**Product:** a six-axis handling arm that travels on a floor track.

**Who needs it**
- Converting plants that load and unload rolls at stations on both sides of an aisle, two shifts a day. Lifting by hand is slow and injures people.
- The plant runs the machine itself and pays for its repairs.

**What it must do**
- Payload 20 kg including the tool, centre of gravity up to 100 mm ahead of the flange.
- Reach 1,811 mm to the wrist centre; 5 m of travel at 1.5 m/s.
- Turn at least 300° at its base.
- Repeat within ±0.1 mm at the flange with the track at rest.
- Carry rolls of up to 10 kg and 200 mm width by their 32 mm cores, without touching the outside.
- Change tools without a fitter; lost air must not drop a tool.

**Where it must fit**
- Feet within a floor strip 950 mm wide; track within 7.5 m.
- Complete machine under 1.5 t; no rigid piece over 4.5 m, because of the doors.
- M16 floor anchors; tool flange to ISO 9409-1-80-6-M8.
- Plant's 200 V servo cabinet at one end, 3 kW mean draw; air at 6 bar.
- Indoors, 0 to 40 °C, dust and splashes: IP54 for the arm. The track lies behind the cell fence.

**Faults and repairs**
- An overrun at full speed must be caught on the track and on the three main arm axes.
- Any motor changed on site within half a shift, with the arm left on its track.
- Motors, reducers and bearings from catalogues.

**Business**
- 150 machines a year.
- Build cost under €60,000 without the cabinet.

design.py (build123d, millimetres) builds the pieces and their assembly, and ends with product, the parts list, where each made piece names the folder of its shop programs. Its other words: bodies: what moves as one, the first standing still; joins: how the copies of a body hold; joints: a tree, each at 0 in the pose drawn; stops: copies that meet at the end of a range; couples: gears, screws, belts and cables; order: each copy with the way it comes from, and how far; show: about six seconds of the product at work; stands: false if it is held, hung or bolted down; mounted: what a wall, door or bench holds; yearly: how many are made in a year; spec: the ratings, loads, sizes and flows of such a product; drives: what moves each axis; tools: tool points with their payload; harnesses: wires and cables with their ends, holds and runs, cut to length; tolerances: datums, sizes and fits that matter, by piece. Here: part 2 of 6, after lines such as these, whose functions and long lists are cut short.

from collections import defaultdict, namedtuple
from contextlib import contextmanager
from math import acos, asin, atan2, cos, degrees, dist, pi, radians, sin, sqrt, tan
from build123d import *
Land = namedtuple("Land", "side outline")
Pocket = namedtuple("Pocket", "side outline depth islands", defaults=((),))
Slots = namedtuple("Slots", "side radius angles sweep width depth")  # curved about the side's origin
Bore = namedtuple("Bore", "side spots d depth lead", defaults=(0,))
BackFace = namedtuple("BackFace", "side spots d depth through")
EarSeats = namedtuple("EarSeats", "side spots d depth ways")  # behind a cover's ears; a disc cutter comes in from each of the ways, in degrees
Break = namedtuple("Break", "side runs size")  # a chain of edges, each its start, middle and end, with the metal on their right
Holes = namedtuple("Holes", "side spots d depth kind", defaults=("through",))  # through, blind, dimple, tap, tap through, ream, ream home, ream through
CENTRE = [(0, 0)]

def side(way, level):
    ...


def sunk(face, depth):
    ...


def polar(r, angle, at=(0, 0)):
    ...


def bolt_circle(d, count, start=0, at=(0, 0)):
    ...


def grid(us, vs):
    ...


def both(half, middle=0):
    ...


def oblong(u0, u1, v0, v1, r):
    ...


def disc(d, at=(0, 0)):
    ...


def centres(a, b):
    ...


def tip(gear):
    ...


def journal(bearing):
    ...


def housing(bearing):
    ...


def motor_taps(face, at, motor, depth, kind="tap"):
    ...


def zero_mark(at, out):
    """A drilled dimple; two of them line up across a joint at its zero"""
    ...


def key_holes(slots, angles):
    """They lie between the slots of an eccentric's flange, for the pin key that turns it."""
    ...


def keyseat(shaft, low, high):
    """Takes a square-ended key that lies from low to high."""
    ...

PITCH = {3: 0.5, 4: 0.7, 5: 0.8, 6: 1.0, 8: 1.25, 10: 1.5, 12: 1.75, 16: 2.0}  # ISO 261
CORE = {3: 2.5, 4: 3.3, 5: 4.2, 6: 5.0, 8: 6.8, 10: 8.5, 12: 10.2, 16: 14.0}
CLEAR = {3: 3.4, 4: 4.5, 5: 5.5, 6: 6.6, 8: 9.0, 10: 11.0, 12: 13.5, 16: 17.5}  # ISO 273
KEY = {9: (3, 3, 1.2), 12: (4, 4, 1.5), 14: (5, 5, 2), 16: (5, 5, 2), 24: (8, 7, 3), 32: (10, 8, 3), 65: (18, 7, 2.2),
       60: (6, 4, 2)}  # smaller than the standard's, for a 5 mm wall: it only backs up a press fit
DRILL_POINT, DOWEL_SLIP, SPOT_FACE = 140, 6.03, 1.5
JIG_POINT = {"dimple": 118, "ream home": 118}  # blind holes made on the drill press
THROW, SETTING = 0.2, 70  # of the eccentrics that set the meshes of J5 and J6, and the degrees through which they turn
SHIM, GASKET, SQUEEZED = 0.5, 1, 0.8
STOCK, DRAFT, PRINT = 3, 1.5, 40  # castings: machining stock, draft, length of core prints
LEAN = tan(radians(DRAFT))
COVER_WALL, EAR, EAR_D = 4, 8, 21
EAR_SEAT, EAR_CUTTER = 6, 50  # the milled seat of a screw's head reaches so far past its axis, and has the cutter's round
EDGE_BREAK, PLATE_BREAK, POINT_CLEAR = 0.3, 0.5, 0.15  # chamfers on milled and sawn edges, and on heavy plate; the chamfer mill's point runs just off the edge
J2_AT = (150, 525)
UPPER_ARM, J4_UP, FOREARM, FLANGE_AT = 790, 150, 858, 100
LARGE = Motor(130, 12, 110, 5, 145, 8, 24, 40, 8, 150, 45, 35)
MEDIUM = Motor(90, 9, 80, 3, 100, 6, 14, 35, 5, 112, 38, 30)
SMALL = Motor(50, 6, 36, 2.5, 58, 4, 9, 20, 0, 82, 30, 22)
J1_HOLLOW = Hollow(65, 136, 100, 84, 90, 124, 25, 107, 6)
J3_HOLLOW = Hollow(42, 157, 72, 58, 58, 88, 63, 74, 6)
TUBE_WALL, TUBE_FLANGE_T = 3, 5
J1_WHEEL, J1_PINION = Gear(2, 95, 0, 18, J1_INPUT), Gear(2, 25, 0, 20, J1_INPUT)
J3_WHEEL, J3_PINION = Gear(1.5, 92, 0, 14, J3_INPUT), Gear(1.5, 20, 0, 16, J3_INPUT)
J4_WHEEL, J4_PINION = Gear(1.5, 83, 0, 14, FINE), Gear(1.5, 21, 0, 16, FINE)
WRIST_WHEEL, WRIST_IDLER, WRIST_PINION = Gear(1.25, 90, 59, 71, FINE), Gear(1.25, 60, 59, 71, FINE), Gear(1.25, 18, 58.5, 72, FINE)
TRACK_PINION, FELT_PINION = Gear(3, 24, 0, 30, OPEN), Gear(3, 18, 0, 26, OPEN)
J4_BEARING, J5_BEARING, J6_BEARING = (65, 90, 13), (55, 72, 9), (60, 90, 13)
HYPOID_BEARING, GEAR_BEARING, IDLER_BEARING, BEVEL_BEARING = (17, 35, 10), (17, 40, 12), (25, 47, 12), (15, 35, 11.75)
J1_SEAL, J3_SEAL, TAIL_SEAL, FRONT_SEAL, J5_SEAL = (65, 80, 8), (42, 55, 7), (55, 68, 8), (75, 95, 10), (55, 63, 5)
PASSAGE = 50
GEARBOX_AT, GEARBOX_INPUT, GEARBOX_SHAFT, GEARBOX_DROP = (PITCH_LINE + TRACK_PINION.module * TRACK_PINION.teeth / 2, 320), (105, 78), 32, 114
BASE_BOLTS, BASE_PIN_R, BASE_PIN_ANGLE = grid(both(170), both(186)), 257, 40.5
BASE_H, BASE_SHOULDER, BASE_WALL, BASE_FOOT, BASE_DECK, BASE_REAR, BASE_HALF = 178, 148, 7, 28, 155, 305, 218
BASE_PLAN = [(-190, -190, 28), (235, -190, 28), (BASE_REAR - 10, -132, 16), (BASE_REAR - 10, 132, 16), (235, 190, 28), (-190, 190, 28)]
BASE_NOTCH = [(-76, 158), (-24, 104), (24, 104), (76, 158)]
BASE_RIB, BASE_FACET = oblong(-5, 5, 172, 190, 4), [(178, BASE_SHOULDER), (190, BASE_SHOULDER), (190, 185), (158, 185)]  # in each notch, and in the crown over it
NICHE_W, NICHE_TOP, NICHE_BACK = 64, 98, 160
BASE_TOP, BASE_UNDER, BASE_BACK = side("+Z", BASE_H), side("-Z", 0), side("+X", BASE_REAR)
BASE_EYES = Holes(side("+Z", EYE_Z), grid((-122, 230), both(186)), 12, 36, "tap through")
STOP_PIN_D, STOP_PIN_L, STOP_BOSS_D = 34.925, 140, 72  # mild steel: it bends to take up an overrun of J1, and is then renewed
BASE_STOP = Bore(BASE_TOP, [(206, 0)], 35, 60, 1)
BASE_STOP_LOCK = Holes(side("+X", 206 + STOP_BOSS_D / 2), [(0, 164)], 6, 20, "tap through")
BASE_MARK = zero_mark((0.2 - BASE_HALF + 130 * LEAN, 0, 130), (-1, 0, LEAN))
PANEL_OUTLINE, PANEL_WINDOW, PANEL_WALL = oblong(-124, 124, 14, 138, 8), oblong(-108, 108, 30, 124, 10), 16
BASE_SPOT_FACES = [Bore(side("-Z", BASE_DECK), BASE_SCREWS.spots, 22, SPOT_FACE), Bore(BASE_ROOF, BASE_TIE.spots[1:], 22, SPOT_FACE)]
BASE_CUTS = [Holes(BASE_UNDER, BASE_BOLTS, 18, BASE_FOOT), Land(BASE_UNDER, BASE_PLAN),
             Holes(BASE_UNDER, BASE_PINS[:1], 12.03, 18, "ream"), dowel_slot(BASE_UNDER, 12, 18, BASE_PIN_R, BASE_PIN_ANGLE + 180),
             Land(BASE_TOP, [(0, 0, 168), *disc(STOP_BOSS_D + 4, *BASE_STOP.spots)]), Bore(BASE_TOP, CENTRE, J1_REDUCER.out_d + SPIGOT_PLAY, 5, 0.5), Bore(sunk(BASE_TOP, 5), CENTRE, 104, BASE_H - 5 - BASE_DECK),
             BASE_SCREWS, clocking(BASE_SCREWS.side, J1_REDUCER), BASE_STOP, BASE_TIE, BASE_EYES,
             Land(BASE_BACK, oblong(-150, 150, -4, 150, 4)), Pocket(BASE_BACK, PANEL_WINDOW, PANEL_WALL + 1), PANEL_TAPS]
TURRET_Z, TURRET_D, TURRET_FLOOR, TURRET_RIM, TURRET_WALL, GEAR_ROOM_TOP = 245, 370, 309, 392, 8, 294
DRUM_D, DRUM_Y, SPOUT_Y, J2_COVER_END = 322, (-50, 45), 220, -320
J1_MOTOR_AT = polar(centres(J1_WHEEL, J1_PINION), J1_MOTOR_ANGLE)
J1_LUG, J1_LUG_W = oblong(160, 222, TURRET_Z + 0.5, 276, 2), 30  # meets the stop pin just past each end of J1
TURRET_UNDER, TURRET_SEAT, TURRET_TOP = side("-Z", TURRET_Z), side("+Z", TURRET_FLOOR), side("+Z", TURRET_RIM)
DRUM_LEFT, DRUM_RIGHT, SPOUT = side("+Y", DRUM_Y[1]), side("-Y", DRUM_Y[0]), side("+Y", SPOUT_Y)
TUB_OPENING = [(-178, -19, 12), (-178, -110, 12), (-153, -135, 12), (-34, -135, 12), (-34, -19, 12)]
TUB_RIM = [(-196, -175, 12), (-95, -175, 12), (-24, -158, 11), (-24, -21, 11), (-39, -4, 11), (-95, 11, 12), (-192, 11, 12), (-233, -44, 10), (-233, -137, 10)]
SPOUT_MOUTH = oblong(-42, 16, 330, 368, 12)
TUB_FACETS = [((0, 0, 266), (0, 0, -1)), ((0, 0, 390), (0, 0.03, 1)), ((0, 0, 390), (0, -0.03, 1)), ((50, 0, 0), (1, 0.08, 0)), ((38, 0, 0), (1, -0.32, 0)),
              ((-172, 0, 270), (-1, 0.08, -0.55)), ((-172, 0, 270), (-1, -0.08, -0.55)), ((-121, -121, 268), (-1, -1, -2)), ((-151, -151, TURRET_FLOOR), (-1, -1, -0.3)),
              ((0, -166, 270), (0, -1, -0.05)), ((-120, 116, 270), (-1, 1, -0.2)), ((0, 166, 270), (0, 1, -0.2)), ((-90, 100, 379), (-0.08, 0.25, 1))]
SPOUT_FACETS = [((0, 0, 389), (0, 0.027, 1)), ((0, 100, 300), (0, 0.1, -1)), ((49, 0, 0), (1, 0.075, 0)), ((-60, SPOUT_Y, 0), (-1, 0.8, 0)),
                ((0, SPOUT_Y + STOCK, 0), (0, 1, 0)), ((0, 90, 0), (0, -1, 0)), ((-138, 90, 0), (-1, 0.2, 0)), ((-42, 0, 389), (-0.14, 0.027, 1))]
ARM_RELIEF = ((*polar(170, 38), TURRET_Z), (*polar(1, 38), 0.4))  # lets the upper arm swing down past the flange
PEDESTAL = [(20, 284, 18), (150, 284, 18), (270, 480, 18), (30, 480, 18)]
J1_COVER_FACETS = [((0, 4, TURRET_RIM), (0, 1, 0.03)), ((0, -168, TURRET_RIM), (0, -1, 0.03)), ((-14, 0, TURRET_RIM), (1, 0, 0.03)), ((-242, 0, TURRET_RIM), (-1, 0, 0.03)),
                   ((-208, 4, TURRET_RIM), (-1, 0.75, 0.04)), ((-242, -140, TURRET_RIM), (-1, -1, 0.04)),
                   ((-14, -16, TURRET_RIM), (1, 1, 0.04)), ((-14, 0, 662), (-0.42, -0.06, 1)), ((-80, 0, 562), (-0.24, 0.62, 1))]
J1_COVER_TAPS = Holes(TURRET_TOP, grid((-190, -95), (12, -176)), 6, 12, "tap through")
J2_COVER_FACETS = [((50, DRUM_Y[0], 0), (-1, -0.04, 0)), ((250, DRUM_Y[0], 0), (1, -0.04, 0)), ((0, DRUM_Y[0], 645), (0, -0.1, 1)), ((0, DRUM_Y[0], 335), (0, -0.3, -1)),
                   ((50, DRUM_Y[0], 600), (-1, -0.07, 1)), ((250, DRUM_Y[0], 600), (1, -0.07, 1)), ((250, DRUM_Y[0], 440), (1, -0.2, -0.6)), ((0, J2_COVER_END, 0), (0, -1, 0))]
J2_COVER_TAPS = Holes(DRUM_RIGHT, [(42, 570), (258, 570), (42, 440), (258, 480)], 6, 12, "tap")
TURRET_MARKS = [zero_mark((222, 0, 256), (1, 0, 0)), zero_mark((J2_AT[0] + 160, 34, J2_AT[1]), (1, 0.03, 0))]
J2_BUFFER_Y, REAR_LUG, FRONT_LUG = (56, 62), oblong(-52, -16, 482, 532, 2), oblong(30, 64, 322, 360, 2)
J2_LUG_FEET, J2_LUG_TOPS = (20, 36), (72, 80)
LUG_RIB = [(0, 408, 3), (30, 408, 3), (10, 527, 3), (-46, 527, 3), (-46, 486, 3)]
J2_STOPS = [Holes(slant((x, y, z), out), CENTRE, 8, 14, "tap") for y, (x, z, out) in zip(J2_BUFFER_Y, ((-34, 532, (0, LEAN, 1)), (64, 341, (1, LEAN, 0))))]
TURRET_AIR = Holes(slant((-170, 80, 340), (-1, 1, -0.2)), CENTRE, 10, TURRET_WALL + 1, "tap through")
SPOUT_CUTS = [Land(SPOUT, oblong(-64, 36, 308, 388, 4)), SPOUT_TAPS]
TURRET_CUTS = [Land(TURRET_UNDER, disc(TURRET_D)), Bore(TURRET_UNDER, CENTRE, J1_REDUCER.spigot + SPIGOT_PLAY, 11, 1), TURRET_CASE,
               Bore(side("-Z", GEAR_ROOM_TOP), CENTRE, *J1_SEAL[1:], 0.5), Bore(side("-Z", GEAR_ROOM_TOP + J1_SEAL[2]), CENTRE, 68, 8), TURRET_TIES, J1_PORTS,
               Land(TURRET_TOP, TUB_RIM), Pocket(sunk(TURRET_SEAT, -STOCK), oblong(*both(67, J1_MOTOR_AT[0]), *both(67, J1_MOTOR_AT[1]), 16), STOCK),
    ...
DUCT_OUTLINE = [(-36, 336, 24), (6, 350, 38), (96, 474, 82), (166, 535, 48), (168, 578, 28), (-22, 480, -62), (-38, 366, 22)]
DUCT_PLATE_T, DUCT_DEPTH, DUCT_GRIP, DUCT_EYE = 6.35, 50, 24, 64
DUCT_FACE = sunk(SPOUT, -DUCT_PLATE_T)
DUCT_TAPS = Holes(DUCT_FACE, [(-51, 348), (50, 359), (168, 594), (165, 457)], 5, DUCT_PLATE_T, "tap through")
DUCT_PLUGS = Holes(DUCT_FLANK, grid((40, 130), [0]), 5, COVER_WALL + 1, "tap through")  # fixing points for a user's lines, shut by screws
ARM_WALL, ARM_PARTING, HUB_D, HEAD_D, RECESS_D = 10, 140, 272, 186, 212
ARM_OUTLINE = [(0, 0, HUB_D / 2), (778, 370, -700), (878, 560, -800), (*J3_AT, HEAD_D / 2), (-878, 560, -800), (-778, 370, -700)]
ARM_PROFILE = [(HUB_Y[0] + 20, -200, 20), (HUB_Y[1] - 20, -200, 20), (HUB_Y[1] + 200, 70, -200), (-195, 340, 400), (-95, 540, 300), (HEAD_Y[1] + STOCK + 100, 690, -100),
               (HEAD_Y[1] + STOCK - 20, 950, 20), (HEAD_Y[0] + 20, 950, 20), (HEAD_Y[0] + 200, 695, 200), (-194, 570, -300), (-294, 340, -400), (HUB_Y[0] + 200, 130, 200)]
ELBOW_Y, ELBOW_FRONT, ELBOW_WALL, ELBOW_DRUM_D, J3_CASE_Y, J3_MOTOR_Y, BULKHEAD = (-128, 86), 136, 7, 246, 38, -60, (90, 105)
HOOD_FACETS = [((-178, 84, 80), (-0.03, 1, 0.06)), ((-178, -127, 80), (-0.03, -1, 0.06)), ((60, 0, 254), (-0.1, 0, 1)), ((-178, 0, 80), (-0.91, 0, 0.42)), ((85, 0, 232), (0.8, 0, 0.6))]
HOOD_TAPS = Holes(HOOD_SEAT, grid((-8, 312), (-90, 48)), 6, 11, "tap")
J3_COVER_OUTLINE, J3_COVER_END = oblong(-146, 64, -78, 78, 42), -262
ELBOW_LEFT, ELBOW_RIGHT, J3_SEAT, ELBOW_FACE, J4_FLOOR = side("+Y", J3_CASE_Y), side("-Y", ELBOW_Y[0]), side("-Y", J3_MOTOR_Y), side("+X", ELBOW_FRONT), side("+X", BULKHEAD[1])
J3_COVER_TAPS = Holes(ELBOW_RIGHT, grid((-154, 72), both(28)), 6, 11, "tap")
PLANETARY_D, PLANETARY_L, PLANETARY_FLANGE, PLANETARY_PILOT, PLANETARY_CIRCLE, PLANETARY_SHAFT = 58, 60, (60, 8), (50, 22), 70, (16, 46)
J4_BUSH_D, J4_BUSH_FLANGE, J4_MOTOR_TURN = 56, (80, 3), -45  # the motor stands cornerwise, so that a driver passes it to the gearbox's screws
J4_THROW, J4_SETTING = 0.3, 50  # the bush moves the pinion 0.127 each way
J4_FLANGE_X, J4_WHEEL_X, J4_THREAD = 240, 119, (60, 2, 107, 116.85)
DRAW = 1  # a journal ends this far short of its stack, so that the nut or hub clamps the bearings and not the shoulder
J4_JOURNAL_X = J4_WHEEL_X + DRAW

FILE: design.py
J4_SHAFT = ([(TAIL_SEAL[0], 86, 107), (J4_THREAD[0], J4_THREAD[2], J4_JOURNAL_X), (journal(J4_BEARING), J4_JOURNAL_X, 208), (FRONT_SEAL[0], 208, 223), (122, 223, J4_FLANGE_X), (84, J4_FLANGE_X, 244)], [(PASSAGE, 86, 244)])
J4_TAPS = Holes(side("+Z", J4_FLANGE_X), bolt_circle(108, 10), 6, 17, "tap through")
J4_KEY = (J4_BEARING[0], J4_WHEEL_X, J4_WHEEL_X + 16)
J4_SHAFT_CUTS = [J4_TAPS, keyseat(*J4_KEY)]
J4_BUSH_L = J4_BUSH_FLANGE[1] + BULKHEAD[1] - BULKHEAD[0]
J4_BUSH = ([(J4_BUSH_FLANGE[0], 0, J4_BUSH_FLANGE[1]), (J4_BUSH_D - 0.01, J4_BUSH_FLANGE[1], J4_BUSH_L)], [(PLANETARY_PILOT[0] - 2, 0, J4_BUSH_L)])
J4_BUSH_SLOTS = Slots(side("-Z", 0), PLANETARY_CIRCLE / 2, range(45, 360, 90), J4_SETTING, 6.35, J4_BUSH_FLANGE[1])
J4_BUSH_CUTS = [Bore(J4_BUSH_SLOTS.side, [(0, -J4_THROW)], PLANETARY_PILOT[0], J4_BUSH_L + 0.5, 0.5), J4_BUSH_SLOTS, key_holes(J4_BUSH_SLOTS, range(0, 360, 90))]

# ================================================================ forearm and fork: origin at the wrist centre, y along J5
FOREARM_X, FOREARM_WALL, COLLAR_D, COLLAR_T, END_FLANGE_T = (J4_FLANGE_X - FOREARM, -200), 5, 122, 18, 14
FOREARM_ROUND, FOREARM_OVAL = (-420, 47, 47), (-335, 49, 66)  # x, half height, half width at the ends of the blend
END_FLANGE = oblong(-55, 55, -68, 68, 14)
SERVICE_PAD, SERVICE_WINDOW, SERVICE_FACE = oblong(-425, -295, -36, 36, 12), oblong(-410, -310, -29, 29, 10), side("-Y", -50)
FOREARM_BACK, FOREARM_FRONT, FORK_BACK = side("-X", FOREARM_X[0]), side("+X", FOREARM_X[1]), side("-X", FOREARM_X[1])
FORK_TAPS = Holes(FORK_BACK, grid(both(44), both(55)), 8, 19, "tap")
FORK_DOWELS = Holes(FORK_BACK, [(46, 36), (-46, -36)], 6, 9, "ream")
SERVICE_TAPS = Holes(SERVICE_FACE, grid((-417, -303), both(20)), 5, 14, "tap through")
FOREARM_TIE = Holes(side("-Y", 32), [(-395, 0)], 6, 9, "tap")
FOREARM_MARK = zero_mark((FOREARM_X[0] + COLLAR_T / 2, 0, COLLAR_D / 2), (0, 0, 1))
FOREARM_CUTS = [Land(FOREARM_BACK, disc(COLLAR_D)), Bore(FOREARM_BACK, CENTRE, 84, 5, 0.5), Holes(FOREARM_BACK, J4_TAPS.spots, CLEAR[6], COLLAR_T),
                Land(FOREARM_FRONT, END_FLANGE), Holes(FOREARM_FRONT, FORK_TAPS.spots, CLEAR[8], END_FLANGE_T), Holes(FOREARM_FRONT, FORK_DOWELS.spots, DOWEL_SLIP, 8, "ream"),
                Land(SERVICE_FACE, SERVICE_PAD), SERVICE_TAPS, FOREARM_TIE]
CLAMP_X, CLAMP_W, CLAMP_WALL, CLAMP_GAP, CLAMP_LUG = -460, 60, 8, 1, (70, 13)
CLAMP_FACE = side("+Z", CLAMP_LUG[1])
CLAMP_SCREWS, CLAMP_TIE = Holes(CLAMP_FACE, grid(both(18), [62]), CLEAR[6], CLAMP_LUG[1]), Holes(side("+Z", 60), CENTRE, 6, 14, "tap through")
CLAMP_CUTS = [CLAMP_SCREWS, Holes(CLAMP_FACE, [(x, -y) for x, y in CLAMP_SCREWS.spots], 6, CLAMP_LUG[1], "tap through"), CLAMP_TIE]
CLAMP_SEATS = Bore(CLAMP_FACE, CLAMP_SCREWS.spots, 12, SPOT_FACE)
STRAP_X = -265

FORK_GAP, FORK_ROOT, FORK_HALF, EAR_FLOOR, WRIST_MOTOR_Z, HYPOID_OFFSET, CARRIER_Y = 53, -114, 73, 58, 26, 10, (22, 56)
HYPOID_PINION = {"J5": 5.5, "J6": 8}  # pitch radius
TRAIN = centres(WRIST_WHEEL, WRIST_IDLER) + centres(WRIST_IDLER, WRIST_PINION)
CROSS_AT = (-sqrt(TRAIN**2 - (WRIST_MOTOR_Z - HYPOID_OFFSET) ** 2), HYPOID_OFFSET - WRIST_MOTOR_Z)  # the upper ear's train
IDLER_AT = tuple(c * centres(WRIST_WHEEL, WRIST_IDLER) / TRAIN for c in CROSS_AT)
TRAIN_ANGLE = degrees(atan2(-CROSS_AT[1], -CROSS_AT[0]))
CARRIER_AT, AXLE_AT = polar(THROW, TRAIN_ANGLE - 90, CROSS_AT), polar(THROW, TRAIN_ANGLE + 90, IDLER_AT)  # seats of the two eccentrics
WHEEL_ROOM, CROSS_ROOM, EAR_WALL = 59, 33.5, 10
GEAR_ROOM = [(0, 0, WHEEL_ROOM), (*CROSS_AT, CROSS_ROOM)]
EAR_OUTLINE = [(x, z, r + EAR_WALL) for x, z, r in GEAR_ROOM]
EAR_FLANK = 90 + degrees(asin((WHEEL_ROOM - CROSS_ROOM) / TRAIN))


def ear_rim(share, angle=EAR_FLANK):
    """Two places in the middle of an ear's wall, a share of the way from the wheel to the pinion."""
    r = WHEEL_ROOM + share * (CROSS_ROOM - WHEEL_ROOM) + EAR_WALL / 2
    return [polar(r, turn, [share * c for c in CROSS_AT]) for turn in both(angle, TRAIN_ANGLE)]


EAR_SCREWS, EAR_DOWELS, CARRIER_LID_SCREWS = [*ear_rim(0, 33), *ear_rim(0), *ear_rim(0.6)], ear_rim(0.4), [*ear_rim(0.9), *ear_rim(1, 135)]
HYPOID_BEARINGS_X = (12, 22)  # from the motor's flange
HYPOID_SHOULDER = HYPOID_BEARINGS_X[1] + HYPOID_BEARING[2]
# An eccentric is one step, turned oversize and then ground about a centre that lies toward +y.
ECCENTRIC_STOCK = 2 * THROW + 0.15
CARRIER_SEAT = (48, CARRIER_Y[0], EAR_FLOOR - 3)
CARRIER = ([(CARRIER_SEAT[0] + ECCENTRIC_STOCK, *CARRIER_SEAT[1:]), (65, CARRIER_SEAT[2], EAR_FLOOR)], [(housing(GEAR_BEARING), 22, 34), (34, 34, 44), (housing(GEAR_BEARING), 44, EAR_FLOOR)])
CARRIER_SLOTS = Slots(side("+Z", EAR_FLOOR), 28, (80, 180, 280), SETTING, 4.763, 3)
CARRIER_CUTS = [CARRIER_SLOTS, key_holes(CARRIER_SLOTS, (130, 230))]
HYPOID_KEY, CROSS_JOURNAL_Y = (16, 11.5, 19.5), CARRIER_Y[0] + DRAW
CROSS_SHAFT = ([(HYPOID_KEY[0] + 0.025, 10.5, CROSS_JOURNAL_Y), (journal(GEAR_BEARING), CROSS_JOURNAL_Y, WRIST_PINION.low), (2 * tip(WRIST_PINION), WRIST_PINION.low, WRIST_PINION.high)], [])
CROSS_END = Holes(side("-Z", 10.5), CENTRE, 5, 12, "tap")
CROSS_CUTS = [CROSS_END, keyseat(*HYPOID_KEY)]
IDLER_Y, AXLE_FLOOR, AXLE_PAD_Y, AXLE_TIP, AXLE_NECK = 60, 56, 81, 20, 30
AXLE_SEAT = (journal(IDLER_BEARING), IDLER_Y + 0.2, IDLER_Y + IDLER_BEARING[2])
IDLER_AXLE = ([(AXLE_TIP - 0.01, AXLE_FLOOR + 0.3, AXLE_SEAT[1]), (AXLE_SEAT[0] + ECCENTRIC_STOCK, *AXLE_SEAT[1:]), (AXLE_NECK - 0.01, AXLE_SEAT[2], AXLE_PAD_Y), (52, AXLE_PAD_Y, AXLE_PAD_Y + 3)], [])
AXLE_SLOTS = Slots(side("+Z", AXLE_PAD_Y + 3), 21, (60, 180, 300), SETTING, 4.763, 3)
AXLE_CUTS = [AXLE_SLOTS, key_holes(AXLE_SLOTS, (120, 240))]
J5_BEARING_Y, J5_SEAL_Y, J5_SHIM, TRUNNION_Y = 60, 54.5, 1, (48, 72)  # the shims are ground to preload the two bearings
TRUNNION_FLANGE_Y, CUP_SEATS = J5_BEARING_Y + J5_BEARING[2] + J5_SHIM, (58.5, 61.5)
CONES_Y = (CUP_SEATS[0] - BEVEL_BEARING[2], CUP_SEATS[1] + BEVEL_BEARING[2])
TRUNNION = ([(journal(J5_BEARING), TRUNNION_Y[0], TRUNNION_FLANGE_Y), (60, TRUNNION_FLANGE_Y, TRUNNION_Y[1])],
            [(housing(BEVEL_BEARING), TRUNNION_Y[0], CUP_SEATS[0]), (30, *CUP_SEATS), (housing(BEVEL_BEARING), CUP_SEATS[1], TRUNNION_Y[1])])
TRUNNION_SCREWS, TRUNNION_DOWELS = ([polar(22.5, 180 + 27 * k) for k in places] for places in (range(-3, 4), both(4)))
TRUNNION_CUTS = [Holes(side("+Z", TRUNNION_Y[1]), TRUNNION_SCREWS, CLEAR[5], 24), Holes(side("+Z", TRUNNION_Y[1]), TRUNNION_DOWELS, 5, 24, "ream through")]
J5_HUB_Y, J6_HUB_Y, BEVEL_KEY = 77, 82, (14, CONES_Y[1], CONES_Y[1] + 8)
EAR_COVER_T, DOME_TOP = 6, 91
EAR_COVER_FACE, AXLE_PAD = side("-Y", FORK_HALF), side("+Y", AXLE_PAD_Y)
# The carrier is turned and locked through a window in the cover, once the idler has been set; a lid shuts it
CARRIER_WINDOW = [(*CROSS_AT, 32.4), *((*polar(26.5, a, CROSS_AT), 6) for a in both(CARRIER_SLOTS.angles[0], TRAIN_ANGLE))]
CARRIER_LID_T, CARRIER_LID_SEAT = 4.76, side("+Y", FORK_HALF + EAR_COVER_T)
CARRIER_LID_OUTLINE = [(*CROSS_AT, CROSS_ROOM + EAR_WALL), *((*at, EAR_WALL / 2) for at in ear_rim(0.865))]
CARRIER_LID_LAND = Land(CARRIER_LID_SEAT, [(*CROSS_AT, 48), *((*polar(53, a, CROSS_AT), 8) for a in both(80, TRAIN_ANGLE))])
EAR_PORT = Holes(sunk(CARRIER_LID_SEAT, -CARRIER_LID_T), [(-158, -18)], 6, CARRIER_LID_T, "tap through")  # for grease
AXLE_TAPS = Holes(AXLE_PAD, [polar(AXLE_SLOTS.radius, TRAIN_ANGLE + a, AXLE_AT) for a in AXLE_SLOTS.angles], 4, AXLE_PAD_Y - FORK_HALF, "tap through")
EAR_COVER_CUTS = [Land(EAR_COVER_FACE, EAR_OUTLINE), Holes(EAR_COVER_FACE, EAR_SCREWS + CARRIER_LID_SCREWS, CLEAR[4], EAR_COVER_T), Holes(EAR_COVER_FACE, EAR_DOWELS, 5.02, EAR_COVER_T, "ream through"),
                  Pocket(EAR_COVER_FACE, CARRIER_WINDOW, EAR_COVER_T + 2.5), CARRIER_LID_LAND,
                  Bore(EAR_COVER_FACE, [AXLE_AT], AXLE_NECK, AXLE_TAPS.depth + 2.5, 0.3), Land(AXLE_PAD, disc(56, IDLER_AT)), AXLE_TAPS]


def on_ear(places, up):
    """Places or circles of the upper ear, turned over for the lower one."""
    return [(p[0], up * p[1], *p[2:]) for p in places][::up]


def ear_holes(up):
    """Threads and dowel holes of one ear, by what goes into them."""
    top, out = side("+Y" if up > 0 else "-Y", up * FORK_HALF), side("-Z" if up > 0 else "+Z", -up * 66)
    carrier = [polar(CARRIER_SLOTS.radius, TRAIN_ANGLE + a, CROSS_AT) for a in CARRIER_SLOTS.angles]
    return {"cover": Holes(top, on_ear(EAR_SCREWS, up), 4, 8, "tap"), "lid": Holes(top, on_ear(CARRIER_LID_SCREWS, up), 4, 11, "tap"), "dowels": Holes(top, on_ear(EAR_DOWELS, up), 5, 7, "ream"),
            "carrier": Holes(sunk(top, FORK_HALF - CARRIER_SEAT[2] + SHIM), on_ear(carrier, up), 4, 10, "tap"), "motor": motor_taps(FORK_BACK, (0, -up * WRIST_MOTOR_Z), SMALL, 9),
            "hypoid port": Holes(out, [(CROSS_AT[0], up * 12)], 6, 28, "tap through"),  # grease goes in by one ear's and out by the other's
            "outlet": Holes(side("+X", WHEEL_ROOM + EAR_WALL + 0.5), [(up * 65, 0)], 6, EAR_WALL + 1, "tap through")}


def ear_cuts(up):
    level = lambda y: side("+Y" if up > 0 else "-Y", up * y)
    room, carrier, motor = on_ear(GEAR_ROOM, up), on_ear([CARRIER_AT], up), [(0, -up * WRIST_MOTOR_Z)]
    boss, rim, recess = disc(84), J5_BEARING_Y + J5_BEARING[2], CARRIER_SEAT[2] - SHIM
    return [Land(level(FORK_HALF), on_ear(EAR_OUTLINE, up)), Pocket(level(FORK_HALF), room, FORK_HALF - rim), Pocket(level(rim), room, rim - IDLER_Y, [boss]),
            Pocket(level(IDLER_Y), room, IDLER_Y - EAR_FLOOR, [boss, on_ear(disc(AXLE_NECK, IDLER_AT), up)]),
            Bore(level(rim), CENTRE, housing(J5_BEARING), J5_BEARING[2], 0.5), Bore(level(J5_BEARING_Y), CENTRE, J5_SEAL[1], J5_BEARING_Y - J5_SEAL_Y, 0.5),
            Bore(level(J5_SEAL_Y), CENTRE, J5_SEAL[0] + 3, J5_SEAL_Y - FORK_GAP + STOCK + 0.5), Bore(level(IDLER_Y), on_ear([AXLE_AT], up), AXLE_TIP, IDLER_Y - AXLE_FLOOR, 0.3),
            Bore(level(EAR_FLOOR), on_ear([CROSS_AT], up), 2 * CROSS_ROOM - 1, EAR_FLOOR - recess), Bore(level(recess), carrier, CARRIER_SEAT[0] + 0.02, recess - CARRIER_Y[0] + 1, 0.5),
            Bore(level(CARRIER_Y[0] - 1), on_ear([CROSS_AT], up), 46, CARRIER_Y[0] + 1),
            Bore(FORK_BACK, motor, SMALL.pilot, 3, 0.5), Bore(sunk(FORK_BACK, 3), motor, housing(HYPOID_BEARING), HYPOID_SHOULDER - 3, 0.3), Bore(sunk(FORK_BACK, HYPOID_SHOULDER), motor, 28, 17),
            *(holes for name, holes in ear_holes(up).items() if name != "outlet")]


# The gap is milled, half from each side, so the floors of the grease rooms lie between two machined faces.
FORK_SLOT = [Pocket(side(way, z), oblong(FORK_ROOT, 90, *both(FORK_GAP), 10), abs(z) + 0.5) for way, z in zip(("-Z", "+Z"), both(WHEEL_ROOM + EAR_WALL + 1))]
FORK_CUTS = [Land(FORK_BACK, oblong(-58, 58, -72, 72, 4)), FORK_TAPS, FORK_DOWELS, *FORK_SLOT, *ear_cuts(1), *ear_cuts(-1)]
FORK_RIM_CUTS = [*(ear_holes(up)["outlet"] for up in (1, -1)), zero_mark((0, FORK_GAP + 6, WHEEL_ROOM + EAR_WALL + 0.4), (0, LEAN, 1))]

# ================================================================ wrist and tool: x along J6
WRIST_X, WRIST_HALF, WRIST_R, CAP_HALF, CAP_T, J6_BEARING_X = (-58, 68), 51, 64, 58, 12, 52
CAP_SPIGOT, CAP_SPIGOT_X = disc(J6_BEARING[1] - 0.06), J6_BEARING_X + J6_BEARING[2] + SHIM  # it nips the outer ring through a ground shim
WRIST_FRONT, WRIST_REAR, CAP_FRONT = side("+X", WRIST_X[1]), side("-X", WRIST_X[0]), side("+X", WRIST_X[1] + CAP_T)
CAP_OUTLINE = oblong(*both(WRIST_HALF), *both(CAP_HALF), 16)
CAP_TAPS = Holes(WRIST_FRONT, grid(both(39), both(46)), 6, 14, "tap")
WRIST_TAPS = [Holes(side(way, up * TRUNNION_Y[0]), TRUNNION_SCREWS, 5, 12.5, "tap") for way, up in (("+Y", 1), ("-Y", -1))]
WRIST_DOWELS = Holes(WRIST_TAPS[0].side, TRUNNION_DOWELS, 5, 8, "ream")
WRIST_PORTS = [Holes(side("+Z", 61.5), [(38, 0)], 10, 20, "tap through"), Holes(side("-Z", -64), [(-12, 0)], 10, 35, "tap through")]  # grease crosses the bevels
WRIST_MARK = zero_mark((0, 38, WRIST_R - 38 * LEAN), (0, LEAN, 1))
WRIST_CUTS = [Land(WRIST_FRONT, oblong(-56, 56, -62, 62, 4)), Bore(WRIST_FRONT, CENTRE, housing(J6_BEARING), WRIST_X[1] - J6_BEARING_X, 0.5), Bore(side("+X", J6_BEARING_X), CENTRE, 84, 42), CAP_TAPS,
              Land(WRIST_REAR, oblong(-56, 56, -42, 42, 4)), Bore(WRIST_REAR, CENTRE, TAIL_SEAL[1], 12, 0.5),
              *[cut for taps in WRIST_TAPS for face in [sunk(taps.side, TRUNNION_Y[0] - WRIST_HALF)]
                for cut in (Land(face, oblong(-66, 72, -66, 66, 4)), Bore(face, CENTRE, J5_BEARING[0] + 0.04, WRIST_HALF - TRUNNION_Y[0], 0.5), taps)],
              Bore(WRIST_TAPS[1].side, CENTRE, 30, 25), WRIST_DOWELS]
SWIVEL_AIR_X = 115  # midway along the adapter's journal, with a land for a seal on each side
SWIVEL_X, SWIVEL_PORT, SWIVEL_PIN = (102.05, 127.95), (96, -99), Holes(CAP_FRONT, [(-26, -51)], 10, 8, "blind")
CAP_CUTS = [SWIVEL_PIN, Bore(CAP_FRONT, CENTRE, *FRONT_SEAL[1:], 0.5), Bore(sunk(CAP_FRONT, FRONT_SEAL[2]), CENTRE, 80, WRIST_X[1] + CAP_T - FRONT_SEAL[2] - CAP_SPIGOT_X),
            Holes(CAP_FRONT, CAP_TAPS.spots, CLEAR[6], CAP_T), Bore(CAP_FRONT, CAP_TAPS.spots, 11, 7)]
CAP_MARK, FLANGE_MARK = zero_mark((WRIST_X[1] + CAP_T / 2, 0, CAP_HALF), (0, 0, 1)), zero_mark((0, 50, 87), (0, 1, 0))
J6_THREAD, J6_JOURNAL_X, BEVEL_RING_X, J6_KEY = (58, 1, 11.5, 18.9), 20.5, 20, (J6_BEARING[0], 25, 47)
RING_NUT = ([(65, 12, BEVEL_RING_X)], [(J6_THREAD[0], 12, BEVEL_RING_X)])  # clamps the bevel ring and the bearing's inner ring
RING_NUT_CUTS = [Pocket(side("-Z", 12), [(*polar(r, a), 2) for r in (26, 36)], 1.5) for a in range(0, 360, 90)]
TOOL_FLANGE = ([(TAIL_SEAL[0], -57, 11.5), (J6_THREAD[0], J6_THREAD[2], J6_JOURNAL_X), (journal(J6_BEARING), J6_JOURNAL_X, 65), (69, 65, 66), (FRONT_SEAL[0], 66, 82), (100, 82, FLANGE_AT)], [(PASSAGE, -57, FLANGE_AT)])
FLANGE_FACE = side("+Z", FLANGE_AT)
FLANGE_TAPS, FLANGE_DOWEL = Holes(FLANGE_FACE, bolt_circle(80, 6, 30), 8, 12, "tap"), Holes(FLANGE_FACE, [(40, 0)], 8, 9, "ream")  # ISO 9409-1-80-6-M8
TOOL_FLANGE_CUTS = [FLANGE_TAPS, FLANGE_DOWEL, keyseat(*J6_KEY)]
CHANGER_X, CHANGER_D, TOOL_TIP = (128, 166), 122, 480
SWIVEL_D, HARD_COAT = 104, 0.05  # the swivel and its seals run on the adapter's journal, which hard anodising brings up to size
ADAPTER = ([(PASSAGE - 0.03, FLANGE_AT - 5, FLANGE_AT), (107, FLANGE_AT, 102), (SWIVEL_D - HARD_COAT, 102, CHANGER_X[0])], [(32, FLANGE_AT - 5, CHANGER_X[0])])
ADAPTER_FACE = side("+Z", CHANGER_X[0])
ADAPTER_TAPS = Holes(ADAPTER_FACE, [polar(44, a) for a in (60, 120, 240, 300)], 8, 16, "tap")  # clear of the air passage
AIR_SEAL = Bore(ADAPTER_FACE, [(-24, 0)], 10, 1.15)  # O-ring 7 x 1.5
ADAPTER_AIR = [AIR_SEAL, Holes(ADAPTER_FACE, AIR_SEAL.spots, 6, CHANGER_X[0] - SWIVEL_AIR_X + 3, "blind"), Holes(side("-X", -52), [(0, SWIVEL_AIR_X)], 4, 27.5, "blind")]
ADAPTER_CUTS = [*ADAPTER_AIR, Holes(ADAPTER_FACE, FLANGE_TAPS.spots, CLEAR[8], 28), Bore(ADAPTER_FACE, FLANGE_TAPS.spots, 15, 13), ADAPTER_TAPS, Holes(ADAPTER_FACE, FLANGE_DOWEL.spots, 8.03, 28, "ream through")]
CHANGER_TAPS = Holes(side("+Z", CHANGER_X[1]), bolt_circle(62, 4, 45), 6, 14, "tap")
MANDREL_D = 28.575
HOLDER = ([(39.97, CHANGER_X[1] - 4, CHANGER_X[1]), (74, CHANGER_X[1], 176), (48, 176, 230)], [(MANDREL_D + 0.1, CHANGER_X[1] - 4, 230)])
HOLDER_CUTS = [Holes(side("-Z", CHANGER_X[1]), CHANGER_TAPS.spots, CLEAR[6], 10)]


# ================================================================ gear blanks
def pinion_blank(gear, shaft, length):
    hub = [(gear.module * (gear.teeth - 3), gear.high, length)] if length > gear.high else []
    return [(2 * tip(gear), 0, gear.high), *hub], [(shaft, 0, length)]


def centre_gear_blank(gear, hollow):
    return [(2 * tip(gear), 0, gear.high)], [(hollow.sleeve, 0, 7), (gear.module * (gear.teeth - 12), 7, gear.high)]


def centre_gear_cuts(hollow):
    return [Holes(side("-Z", 0), bolt_circle(hollow.circle, 6), CLEAR[hollow.screw], 7)]


TRACK_PINION_BLANK = pinion_blank(TRACK_PINION, GEARBOX_SHAFT, 40)
J1_PINION_BLANK, J3_PINION_BLANK, J4_PINION_BLANK = pinion_blank(J1_PINION, LARGE.shaft, 34), pinion_blank(J3_PINION, MEDIUM.shaft, 31), pinion_blank(J4_PINION, PLANETARY_SHAFT[0], 22)
J1_WHEEL_BLANK, J3_WHEEL_BLANK = centre_gear_blank(J1_WHEEL, J1_HOLLOW), centre_gear_blank(J3_WHEEL, J3_HOLLOW)
J4_WHEEL_BLANK = ([(2 * tip(J4_WHEEL), 0, 14), (82, 14, 17)], [(J4_BEARING[0] - 0.02, 0, 17)])
IDLER_EDGE = 0.3
IDLER_BLANK = ([(2 * tip(WRIST_IDLER), 59, 71), (58, 71, 72)], [(42, 59, IDLER_Y), (housing(IDLER_BEARING), IDLER_Y, 72)])
J5_WHEEL_BLANK = ([(2 * tip(WRIST_WHEEL), 59, 71), (98, 71, J5_HUB_Y)], [(88, 59, TRUNNION_FLANGE_Y), (60.01, TRUNNION_FLANGE_Y, TRUNNION_Y[1]), (30, TRUNNION_Y[1], J5_HUB_Y)])
J5_WHEEL_CUTS = [Holes(side("+Z", J5_HUB_Y), TRUNNION_SCREWS, CLEAR[5], 5), Holes(side("+Z", J5_HUB_Y), TRUNNION_DOWELS, 5.01, 5, "ream through")]
J6_WHEEL_BLANK = ([(2 * tip(WRIST_WHEEL), 59, 71), (98, 71, 79), (30, 79, J6_HUB_Y)], [(88, 59, CONES_Y[1]), (BEVEL_KEY[0], CONES_Y[1], J6_HUB_Y)])
J6_WHEEL_CUTS = [Slots(side("-Z", CONES_Y[1]), 22.5, [0], 360, 12.7, 2.5)]  # room for the trunnion's screw heads


def cable_tube(hollow):
    return [(hollow.tube, -hollow.tube_l, 0), (hollow.tube_flange, 0, TUBE_FLANGE_T)], [(hollow.tube - 2 * TUBE_WALL, -hollow.tube_l, TUBE_FLANGE_T)]


def cable_tube_cuts(hollow):
    return [Holes(side("+Z", TUBE_FLANGE_T), bolt_circle(hollow.tube_circle, 4), CLEAR[5], TUBE_FLANGE_T)]


def cover_cuts(taps, reach, ways):
    """A cover's rim is faced; its ears are drilled to suit the threads under them, and milled flat under the screws' heads."""
    face = taps.side._replace(out=-taps.side.out)
    return [Land(face, reach), Holes(face, taps.spots, CLEAR[taps.d], EAR), EarSeats(face, taps.spots, EAR_CUTTER, EAR, ways)]


J1_COVER_CUTS, J2_COVER_CUTS = cover_cuts(J1_COVER_TAPS, oblong(-246, -10, -186, 22, 4), (90, 270, 90, 270)), cover_cuts(J2_COVER_TAPS, oblong(32, 268, 330, 648, 4), (180, 0, 180, 0))
J3_COVER_CUTS, HOOD_CUTS = cover_cuts(J3_COVER_TAPS, oblong(-164, 82, -80, 80, 4), (180, 180, 0, 0)), cover_cuts(HOOD_TAPS, oblong(-18, 324, -130, 86, 4), (180, 180, 0, 0))

DUCT_RIM, DUCT_TOP = DUCT_FACE._replace(out=-DUCT_FACE.out), sunk(DUCT_FACE, -DUCT_DEPTH)
DUCT_COVER_CUTS = [Land(DUCT_RIM, oblong(-62, 216, 310, 608, 4)), Holes(DUCT_RIM, DUCT_TAPS.spots, CLEAR[5], DUCT_DEPTH), Bore(DUCT_TOP, DUCT_TAPS.spots, 10, DUCT_DEPTH - DUCT_GRIP)]


# ================================================================ sketches and features
def spot(face, at, above=0):
    return face.origin + face.u * at[0] + face.v * at[1] + face.out * above


def seat(face, at=(0, 0), above=0):
    return Plane(spot(face, at, above), x_dir=face.u, z_dir=face.out).location


def band(outline, grow=0):
    """For each circle of an outline: where the band meets it, its middle, and where it leaves."""
    circles = [(u, v, r + grow) for u, v, r in outline]
    normals = [atan2(b[1] - a[1], b[0] - a[0]) - acos((a[2] - b[2]) / dist(a[:2], b[:2])) for a, b in zip(circles, circles[1:] + circles[:1])]
    arcs = []
    for k, (u, v, r) in enumerate(circles):
        turn = (normals[k] - normals[k - 1]) % (2 * pi) - (2 * pi if r < 0 else 0)
        arcs.append([(u + r * cos(normals[k - 1] + turn * t), v + r * sin(normals[k - 1] + turn * t)) for t in (0, 0.5, 1)])
    return arcs


def sketch(face, outline, above=0, grow=0):
    if len(outline) == 1:
        return Face(Wire.make_circle(outline[0][2] + grow, Plane(seat(face, outline[0], above))))
    arcs = [[spot(face, p, above) for p in arc] for arc in band(outline, grow)]
    edges = [edge for arc, after in zip(arcs, arcs[1:] + arcs[:1]) for edge in (Edge.make_three_point_arc(*arc), Edge.make_line(arc[2], after[0]))]
    flat = Face(Wire(edges))
    return flat if flat.normal_at().dot(face.out) > 0 else -flat


def polygon(face, corners, above=0):
    flat = Face(Wire.make_polygon([spot(face, p, above) for p in corners]))
    return flat if flat.normal_at().dot(face.out) > 0 else -flat


def section(corners):
    """A half section (r, z), to be revolved about z."""
    return polygon(side("+Y", 0), corners)


def stair(steps, way, edge=0.5):
    """The line (r, z) of turned steps, each outer corner chamfered. way: 1 outside, -1 in a bore."""
    line = []
    for k, (d, low, high) in enumerate(steps):
        for z, other, along in ((low, k - 1, 1), (high, k + 1, -1)):
            rise = way * (d - steps[other][0]) / 2 if 0 <= other < len(steps) else 9
            corner = [(d / 2 - way * edge, z), (d / 2, z + along * edge)][::along]
            line += corner if rise > 1.5 * edge and high - low > 3 * edge else [(d / 2, z)]
    return line


def turned(steps):
    outside, bore = steps
    return section(stair(outside, 1) + (stair(bore, -1)[::-1] or [(0, outside[-1][2]), (0, outside[0][1])]))


def ring(inner, outer, low, high):
    return section([(inner / 2, low), (outer / 2, low), (outer / 2, high), (inner / 2, high)])


def hexagon(flats, z):
    return polygon(side("+Z", z), bolt_circle(flats / cos(pi / 6), 6))


def octagon(square, corner, z):
    a, b = square / 2, square / 2 - corner
    return polygon(side("+Z", z), [(a, -b), (a, b), (b, a), (-b, a), (-a, b), (-a, -b), (-b, -a), (b, -a)])


def block(xs, ys, zs, mode=Mode.ADD):
    extrude(polygon(side("+Z", zs[0]), [(xs[0], ys[0]), (xs[1], ys[0]), (xs[1], ys[1]), (xs[0], ys[1])]), zs[1] - zs[0], mode=mode)


def spun(face, at, corners):
    """A half section (r, height) revolved about the normal of a face."""
    return seat(face, at) * Solid.revolve(section(corners), 360, Axis.Z)


def faceted(facets, inset=0, radius=0):
    """The solid behind all of its facets, with rounded edges."""
    with BuildPart() as solid:
        Box(3000, 3000, 3000)
        for point, way in facets:
            out = Vector(way).normalized()
            split(bisect_by=Plane(Vector(point) - out * inset, z_dir=out), keep=Keep.BOTTOM)
        if radius:
            fillet(solid.edges(), radius)
    return solid.part


def drafted(face, outline, low, high, radius=0, grow=0):
    """An outline drawn both ways from a parting face, with draft and rounded ends."""
    with BuildPart() as solid:
        for reach, out in ((high, face.out), (-low, -face.out)):
            if reach:
                extrude(sketch(face._replace(out=out), outline, grow=grow), reach, taper=DRAFT)
                if radius:
                    fillet(solid.faces().sort_by(Axis((0, 0, 0), out))[-1].edges(), radius)
    return solid.part


def blend(solid, radius):
    """Adds a boss or flange to the part that is being built, with a fillet where they meet."""
    add(solid)
    fillet([edge for edge in edges(Select.NEW) if edge.is_interior], radius)


def drill_size(holes):
    return CORE[holes.d] if "tap" in holes.kind else round(holes.d - 0.2, 1) if "ream" in holes.kind else holes.d


def drill_depth(holes):
    """How deep the drill cuts its full diameter."""
    return holes.depth + {"tap": 2 * PITCH.get(holes.d, 0), "ream": 1}.get(holes.kind, 0.5)


def curved_slot(cut, angle):
    arc = lambda *places: Edge.make_three_point_arc(*(spot(cut.side, at) for at in places))
    ends, walls = both(cut.sweep / 2, angle), both(cut.width / 2, cut.radius)
    return Face(Wire([*(arc(polar(r, ends[0]), polar(r, angle), polar(r, ends[1])) for r in walls),
                      *(arc(polar(walls[0], end), polar(cut.width / 2, end + turn, polar(cut.radius, end)), polar(walls[1], end)) for end, turn in zip(ends, (-90, 90)))]))


def bevel(run, out, size):
    """The wedge that comes off one edge."""
    start, middle, end = run
    path = Edge.make_line(start, end) if (middle - (start + end) / 2).length < 0.02 else Edge.make_three_point_arc(*run)
    air, deep = out.cross(path % 0), size + POINT_CLEAR
    point = start + air * POINT_CLEAR - out * deep
    return Solid.sweep(Face(Wire.make_polygon([point, point + out * 2 * deep, point + (out - air) * 2 * deep])), path)


def edge_breaks(solid, face, size=EDGE_BREAK, reached=lambda edge: True):
    """The edges of a flat face at which the metal falls away steeply."""
    flat = max((f for f in solid.faces() if all(abs((Vector(v) - face.origin).dot(face.out)) < 0.01 for v in f.vertices())), key=lambda f: f.area)
    chains = []
    for wire in flat.wires():
        edges = wire.order_edges()
        if flat.is_inside(edges[0] @ 0.5 + face.out.cross(edges[0] % 0.5) * size):
            edges = [edge.reversed() for edge in edges[::-1]]
        chains.append([])
        for edge in edges:
            if reached(edge) and not solid.is_inside(edge @ 0.5 + face.out.cross(edge % 0.5) * POINT_CLEAR - face.out * (size + POINT_CLEAR)):
                chains[-1] += [[edge @ t for t in shares] for shares in ([(0, 0.25, 0.5), (0.5, 0.75, 1)] if edge.is_closed else [(0, 0.5, 1)])]
            else:
                chains.append([])
    return [Break(face, runs, size) for runs in chains if runs]


def cutters(cut):
    """The metal that a machined feature takes away."""
    if isinstance(cut, Break):
        return [bevel(run, cut.side.out, cut.size) for run in cut.runs]
    if isinstance(cut, Land):
        return [Solid.extrude(sketch(cut.side, cut.outline, grow=2), cut.side.out * 4 * STOCK)]
    if isinstance(cut, Pocket):
        room = Solid.extrude(sketch(cut.side, cut.outline), cut.side.out * -cut.depth)
        return [room - [Solid.extrude(sketch(cut.side, island), cut.side.out * -cut.depth) for island in cut.islands] if cut.islands else room]
    if isinstance(cut, Slots):
        inner, outer = both(cut.width / 2, cut.radius)
        if cut.sweep == 360:
            return [spun(cut.side, (0, 0), [(inner, 0), (outer, 0), (outer, -cut.depth), (inner, -cut.depth)])]
        return [Solid.extrude(curved_slot(cut, angle), cut.side.out * -cut.depth) for angle in cut.angles]
    r = cut.d / 2
    if isinstance(cut, EarSeats):
        cut = BackFace(cut.side, [polar(r - EAR_SEAT, angle, at) for at, angle in zip(cut.spots, cut.ways)], cut.d, cut.depth, 0)
    if isinstance(cut, BackFace):
        line = [(0, -cut.depth), (r, -cut.depth), (r, -cut.depth - 4), (0, -cut.depth - 4)]
    elif isinstance(cut, Bore):
        line = [(0, 0), (r + cut.lead, 0), *([(r, -cut.lead)] if cut.lead else []), (r, -cut.depth), (0, -cut.depth)]
    elif "through" in cut.kind:
        line = [(0, 0), (r, 0), (r, -cut.depth), (0, -cut.depth)]
    else:
        core, deep = r if cut.kind == "ream home" else drill_size(cut) / 2, drill_depth(cut)
        line = [(0, 0), (r, 0), *([(r, -cut.depth), (core, -cut.depth)] if core < r else []), (core, -deep), (0, -deep - core / tan(radians(JIG_POINT.get(cut.kind, DRILL_POINT) / 2)))]
    return [spun(cut.side, at, line) for at in cut.spots]


def machine(*cuts):
    """Cuts faces and seats, then holes into the part that is being built."""
    for cut in cuts:
        if not isinstance(cut, Holes):
            add(cutters(cut), mode=Mode.SUBTRACT)
    if holes := [solid for cut in cuts if isinstance(cut, Holes) for solid in cutters(cut)]:
        add(holes, mode=Mode.SUBTRACT)


def machined(casting, cuts):
    skin, cores = casting
    with BuildPart() as piece:
        add(skin)
        for core in cores:
            add(core, mode=Mode.SUBTRACT)
        machine(*cuts)
    return piece.part


def teeth(gear):
    """A 20 degree involute gear's outline, with a tooth on +x."""
    m, z, pressure = gear.module, gear.teeth, radians(20)
    base, root, top = m * z / 2 * cos(pressure), m * (z / 2 - 1.25), tip(gear)

    def half(r):
        roll = acos(min(base / r, 1))
        return (pi / 2 - gear.thinning / m) / z + tan(pressure) - pressure - tan(roll) + roll

    def at(r, angle):
        return Vector(r * cos(angle), r * sin(angle), gear.low)

    foot, edges = max(base, root), []
    for middle in (2 * pi * k / z for k in range(z)):
        for hand in (-1, 1):
            edges.append(Edge.make_three_point_arc(*(at(r, middle + hand * half(r)) for r in (foot, (foot + top) / 2, top))))
            if foot > root:
                edges.append(Edge.make_line(at(root, middle + hand * half(foot)), at(foot, middle + hand * half(foot))))
        edges.append(Edge.make_line(at(top, middle - half(top)), at(top, middle + half(top))))
        edges.append(Edge.make_line(at(root, middle + half(foot)), at(root, middle + 2 * pi / z - half(foot))))
    return Face(Wire(edges))


def key(shaft, low, high):
    width, _, height = KEY[shaft]
    block((0, shaft / 2 + height), both(width / 2), (low, high))


def keyway(shaft, low, high):
    width, _, height = KEY[round(shaft)]
    block((0, round(shaft) / 2 + height + 0.3), both(width / 2), (low, high), Mode.SUBTRACT)


# ================================================================ castings: each gives its skin and its cores
def base_casting():
    under, far = side("+Z", -STOCK), BASE_HALF + PRINT
    crown = [(0, 100), (182, 100), (178, BASE_SHOULDER), (166, BASE_H + STOCK), (0, BASE_H + STOCK)]
    with BuildPart() as skin:
        add(drafted(under, BASE_PLAN, 0, BASE_SHOULDER + STOCK, 8))
        extrude(polygon(side("+Y", 0), BASE_NOTCH), far, both=True, mode=Mode.SUBTRACT)
        for x, y in BASE_EYES.spots:  # scallops for the eyebolts
            add(spun(BASE_EYES.side, (x, y * 1.06), [(0, 0), (34, 0), (48, 32), (0, 32)]), mode=Mode.SUBTRACT)
        revolve(section(crown), Axis.Z)
        for hand in (-1, 1):
            add(Rot(0, 0, 90 - 90 * hand) * drafted(side("+Z", 100), BASE_RIB, 0, BASE_SHOULDER - 102, 2))
            extrude(polygon(side("+X", 0), [(hand * y, z) for y, z in BASE_FACET]), 70, both=True, mode=Mode.SUBTRACT)
        add(drafted(side("+Z", 140), [(140, 0, 44), *disc(STOP_BOSS_D, *BASE_STOP.spots)], 0, BASE_H + STOCK - 140))
    niches = []
    for x, y in BASE_BOLTS:
        hand = 1 if y > 0 else -1
        with BuildPart() as niche:
            extrude(sketch(side("+Y", hand * NICHE_BACK), oblong(*both(NICHE_W / 2, x), BASE_FOOT, NICHE_TOP, 8)), hand * (BASE_HALF + 2 - NICHE_BACK))
        niches.append(niche.part)
    with BuildPart() as room:
        extrude(sketch(under, BASE_PLAN, grow=-BASE_WALL), BASE_SHOULDER - BASE_WALL + STOCK, taper=DRAFT)
        extrude(polygon(side("+Y", 0), [(x * 1.12, z - BASE_WALL) for x, z in BASE_NOTCH]), far, both=True, mode=Mode.SUBTRACT)
        for x, y in BASE_EYES.spots:
            add(spun(BASE_EYES.side, (x, y * 1.06), [(0, -36), (24, -36), (39, -6), (55, 32), (0, 32)]), mode=Mode.SUBTRACT)
        revolve(section([(0, 90), (174, 90), (170, 140), (135, 140), (125, BASE_DECK), (47, BASE_DECK), (47, BASE_H + STOCK), (45, BASE_H + PRINT), (0, BASE_H + PRINT)]), Axis.Z)
        for x, y in BASE_BOLTS:
            extrude(sketch(under, oblong(*both(NICHE_W / 2 + BASE_WALL, x), *both(53, y * 1.11), 8)), NICHE_TOP + BASE_WALL + STOCK, mode=Mode.SUBTRACT)
        add(spun(BASE_TOP, *BASE_STOP.spots, [(0, -BASE_STOP.depth - 8), (STOP_BOSS_D / 2 - 4, -BASE_STOP.depth - 8), (STOP_BOSS_D / 2 + 4, 0), (0, 0)]), mode=Mode.SUBTRACT)
        block((BASE_REAR - PANEL_WALL, BASE_REAR + 20), both(160), (-STOCK, BASE_H), Mode.SUBTRACT)
        extrude(sketch(BASE_BACK, PANEL_WINDOW, -PANEL_WALL, -STOCK), PANEL_WALL + 8)
    return skin.part, [room.part, *niches]


def make_base():
    return machined(base_casting(), [*BASE_CUTS, *BASE_SPOT_FACES, BASE_STOP_LOCK, BASE_MARK])


def turret_casting():
    parting, r, drum = side("+Y", 0), TURRET_D / 2, DRUM_D / 2
    low, high = DRUM_Y[0] - STOCK, DRUM_Y[1] + STOCK
    barrel = spun(parting, J2_AT, [(0, low), (drum - 28, low), (drum - 22, -12), (drum, 0), (drum - 1.5, high), (0, high)])
    with BuildPart() as skin:
        revolve(section([(0, 230), (r, 230), (r, 268), (r - 4, 273), (r - 16, 277), (120, 303), (0, 307)]), Axis.Z)
        add(faceted([((0, 0, TURRET_Z - 5.5), (0, lean, -1)) for lean in both(0.02)] + [ARM_RELIEF]), mode=Mode.INTERSECT)
        add(faceted(TUB_FACETS, radius=7))
        add(faceted(SPOUT_FACETS, radius=6))
        add(drafted(parting, PEDESTAL, DRUM_Y[0] - 2.5, DRUM_Y[1] - 3, 8))
        add(barrel)
        extrude(sketch(TURRET_TOP, TUB_RIM, STOCK), -STOCK - 12)
        add(drafted(parting, J1_LUG, *both(J1_LUG_W / 2)))
        for lug, y, foot, top in zip((REAR_LUG, FRONT_LUG), J2_BUFFER_Y, J2_LUG_FEET, J2_LUG_TOPS):  # they carry the J2 buffers
            add(drafted(side("+Y", foot), lug, 0, top - foot, grow=(y - foot) * LEAN))
        add(drafted(side("+Y", 20), LUG_RIB, 0, 23))
    with BuildPart() as room:
        add(faceted(TUB_FACETS, TURRET_WALL))
        extrude(sketch(parting, PEDESTAL, DRUM_Y[0] + TURRET_WALL, -TURRET_WALL - 1), DRUM_Y[1] - 3 - DRUM_Y[0] - 2 * TURRET_WALL)
        split(bisect_by=Plane.XY.offset(TURRET_FLOOR), keep=Keep.TOP)
        add(barrel, mode=Mode.SUBTRACT)
        extrude(sketch(TURRET_SEAT, oblong(*both(66, J1_MOTOR_AT[0]), *both(66, J1_MOTOR_AT[1]), 16)), STOCK, mode=Mode.SUBTRACT)
        extrude(sketch(TURRET_SEAT, oblong(*both(69, J1_MOTOR_AT[0]), *both(69, J1_MOTOR_AT[1]), 19), STOCK), TURRET_RIM - TURRET_FLOOR - 10)
        extrude(sketch(TURRET_TOP, TUB_OPENING, -17), 17 + STOCK)
        loft([sketch(SPOUT, oblong(-100, 30, 316, 368, 12), -100), sketch(SPOUT, SPOUT_MOUTH, -22), sketch(SPOUT, SPOUT_MOUTH, STOCK)], ruled=True)
    with BuildPart() as gear_room:
        revolve(section([(0, TURRET_Z - PRINT - 8), (131, TURRET_Z - PRINT), (131, 262), (104, GEAR_ROOM_TOP), (0, GEAR_ROOM_TOP)]), Axis.Z)
    return skin.part, [room.part, gear_room.part, spun(parting, J2_AT, [(0, -36), (96, -36), (112, -20), (117.5, 0), (117.5, high), (115, high + PRINT), (0, high + PRINT)])]


def turret_breaks(casting):
    """Neither a cutter nor a hand reaches the stretch of the tub's rim that lies under the drum."""
    faced = machined((casting[0], []), [cut for cut in TURRET_CUTS if isinstance(cut, Land)])
    return [chain for face in (TURRET_UNDER, TURRET_TOP, DRUM_LEFT, DRUM_RIGHT)
            for chain in edge_breaks(faced, face, reached=lambda edge: face is not TURRET_TOP or edge.center().X < -70 or edge.center().Y < -100)]


def make_turret():
    casting = turret_casting()
    return machined(casting, [*TURRET_CUTS, *SPOUT_CUTS, *turret_breaks(casting), *J2_STOPS, TURRET_AIR, *TURRET_MARKS])


def hood_casting(facets, taps):
    """A faceted cover of even wall, open at its seat, with an ear for each screw."""
    face = taps.side
    floor, rim = [(face.origin - face.out * 30, -face.out)], Plane(seat(face, above=-2))
    with BuildPart() as skin:
        add(faceted(facets + floor, radius=8))
        for at in taps.spots:
            add(drafted(sunk(face, STOCK), disc(EAR_D, at), 0, STOCK + EAR + SPOT_FACE))
        split(bisect_by=rim, keep=Keep.TOP)
    with BuildPart() as room:
        add(faceted(facets + floor, COVER_WALL, 8 - COVER_WALL))
        split(bisect_by=rim, keep=Keep.TOP)
    return skin.part, [room.part]


def make_j1_cover():
    return machined(hood_casting(J1_COVER_FACETS, J1_COVER_TAPS), J1_COVER_CUTS)


def make_j2_cover():
    return machined(hood_casting(J2_COVER_FACETS, J2_COVER_TAPS), J2_COVER_CUTS)


def make_elbow_hood():
    return machined(hood_casting(HOOD_FACETS, HOOD_TAPS), HOOD_CUTS)


def j3_cover_casting():
    rim, depth = sunk(ELBOW_RIGHT, 2), ELBOW_Y[0] - J3_COVER_END + 2
    with BuildPart() as skin:
        add(drafted(rim, J3_COVER_OUTLINE, 0, depth, 20))
        for at in J3_COVER_TAPS.spots:
            add(drafted(rim, disc(EAR_D, at), 0, 2 + EAR + SPOT_FACE))
    return skin.part, [drafted(rim, J3_COVER_OUTLINE, 0, depth - COVER_WALL, 20 - COVER_WALL, -COVER_WALL)]


def make_j3_cover():
    return machined(j3_cover_casting(), J3_COVER_CUTS)


def duct_cover_casting():
    rim, depth = sunk(DUCT_FACE, 2), DUCT_DEPTH + 2
    with BuildPart() as room:
        add(drafted(rim, DUCT_OUTLINE, 0, depth - COVER_WALL, 3, -COVER_WALL))
        for at in DUCT_TAPS.spots:
            add(spun(rim, at, [(0, 0), (7.5, 0), (9, depth), (0, depth)]), mode=Mode.SUBTRACT)
    return drafted(rim, DUCT_OUTLINE, 0, depth, 5), [room.part]


def make_duct_cover():
    return machined(duct_cover_casting(), [*DUCT_COVER_CUTS, DUCT_PLUGS])


def arm_body(inset, radius):
    with BuildPart() as body:
        add(drafted(side("+Y", ARM_PARTING), ARM_OUTLINE, -80, 80, grow=-inset))
        extrude(sketch(side("+X", 0), ARM_PROFILE, grow=-inset), HUB_D, both=True, mode=Mode.INTERSECT)
        flanks = [f for f in body.faces() if abs(f.normal_at().Y) < 0.1]
        rims = {e for f in flanks for e in f.edges()} & {e for f in body.faces() if f not in flanks for e in f.edges()}
        fillet(list(rims), radius)
    return body.part
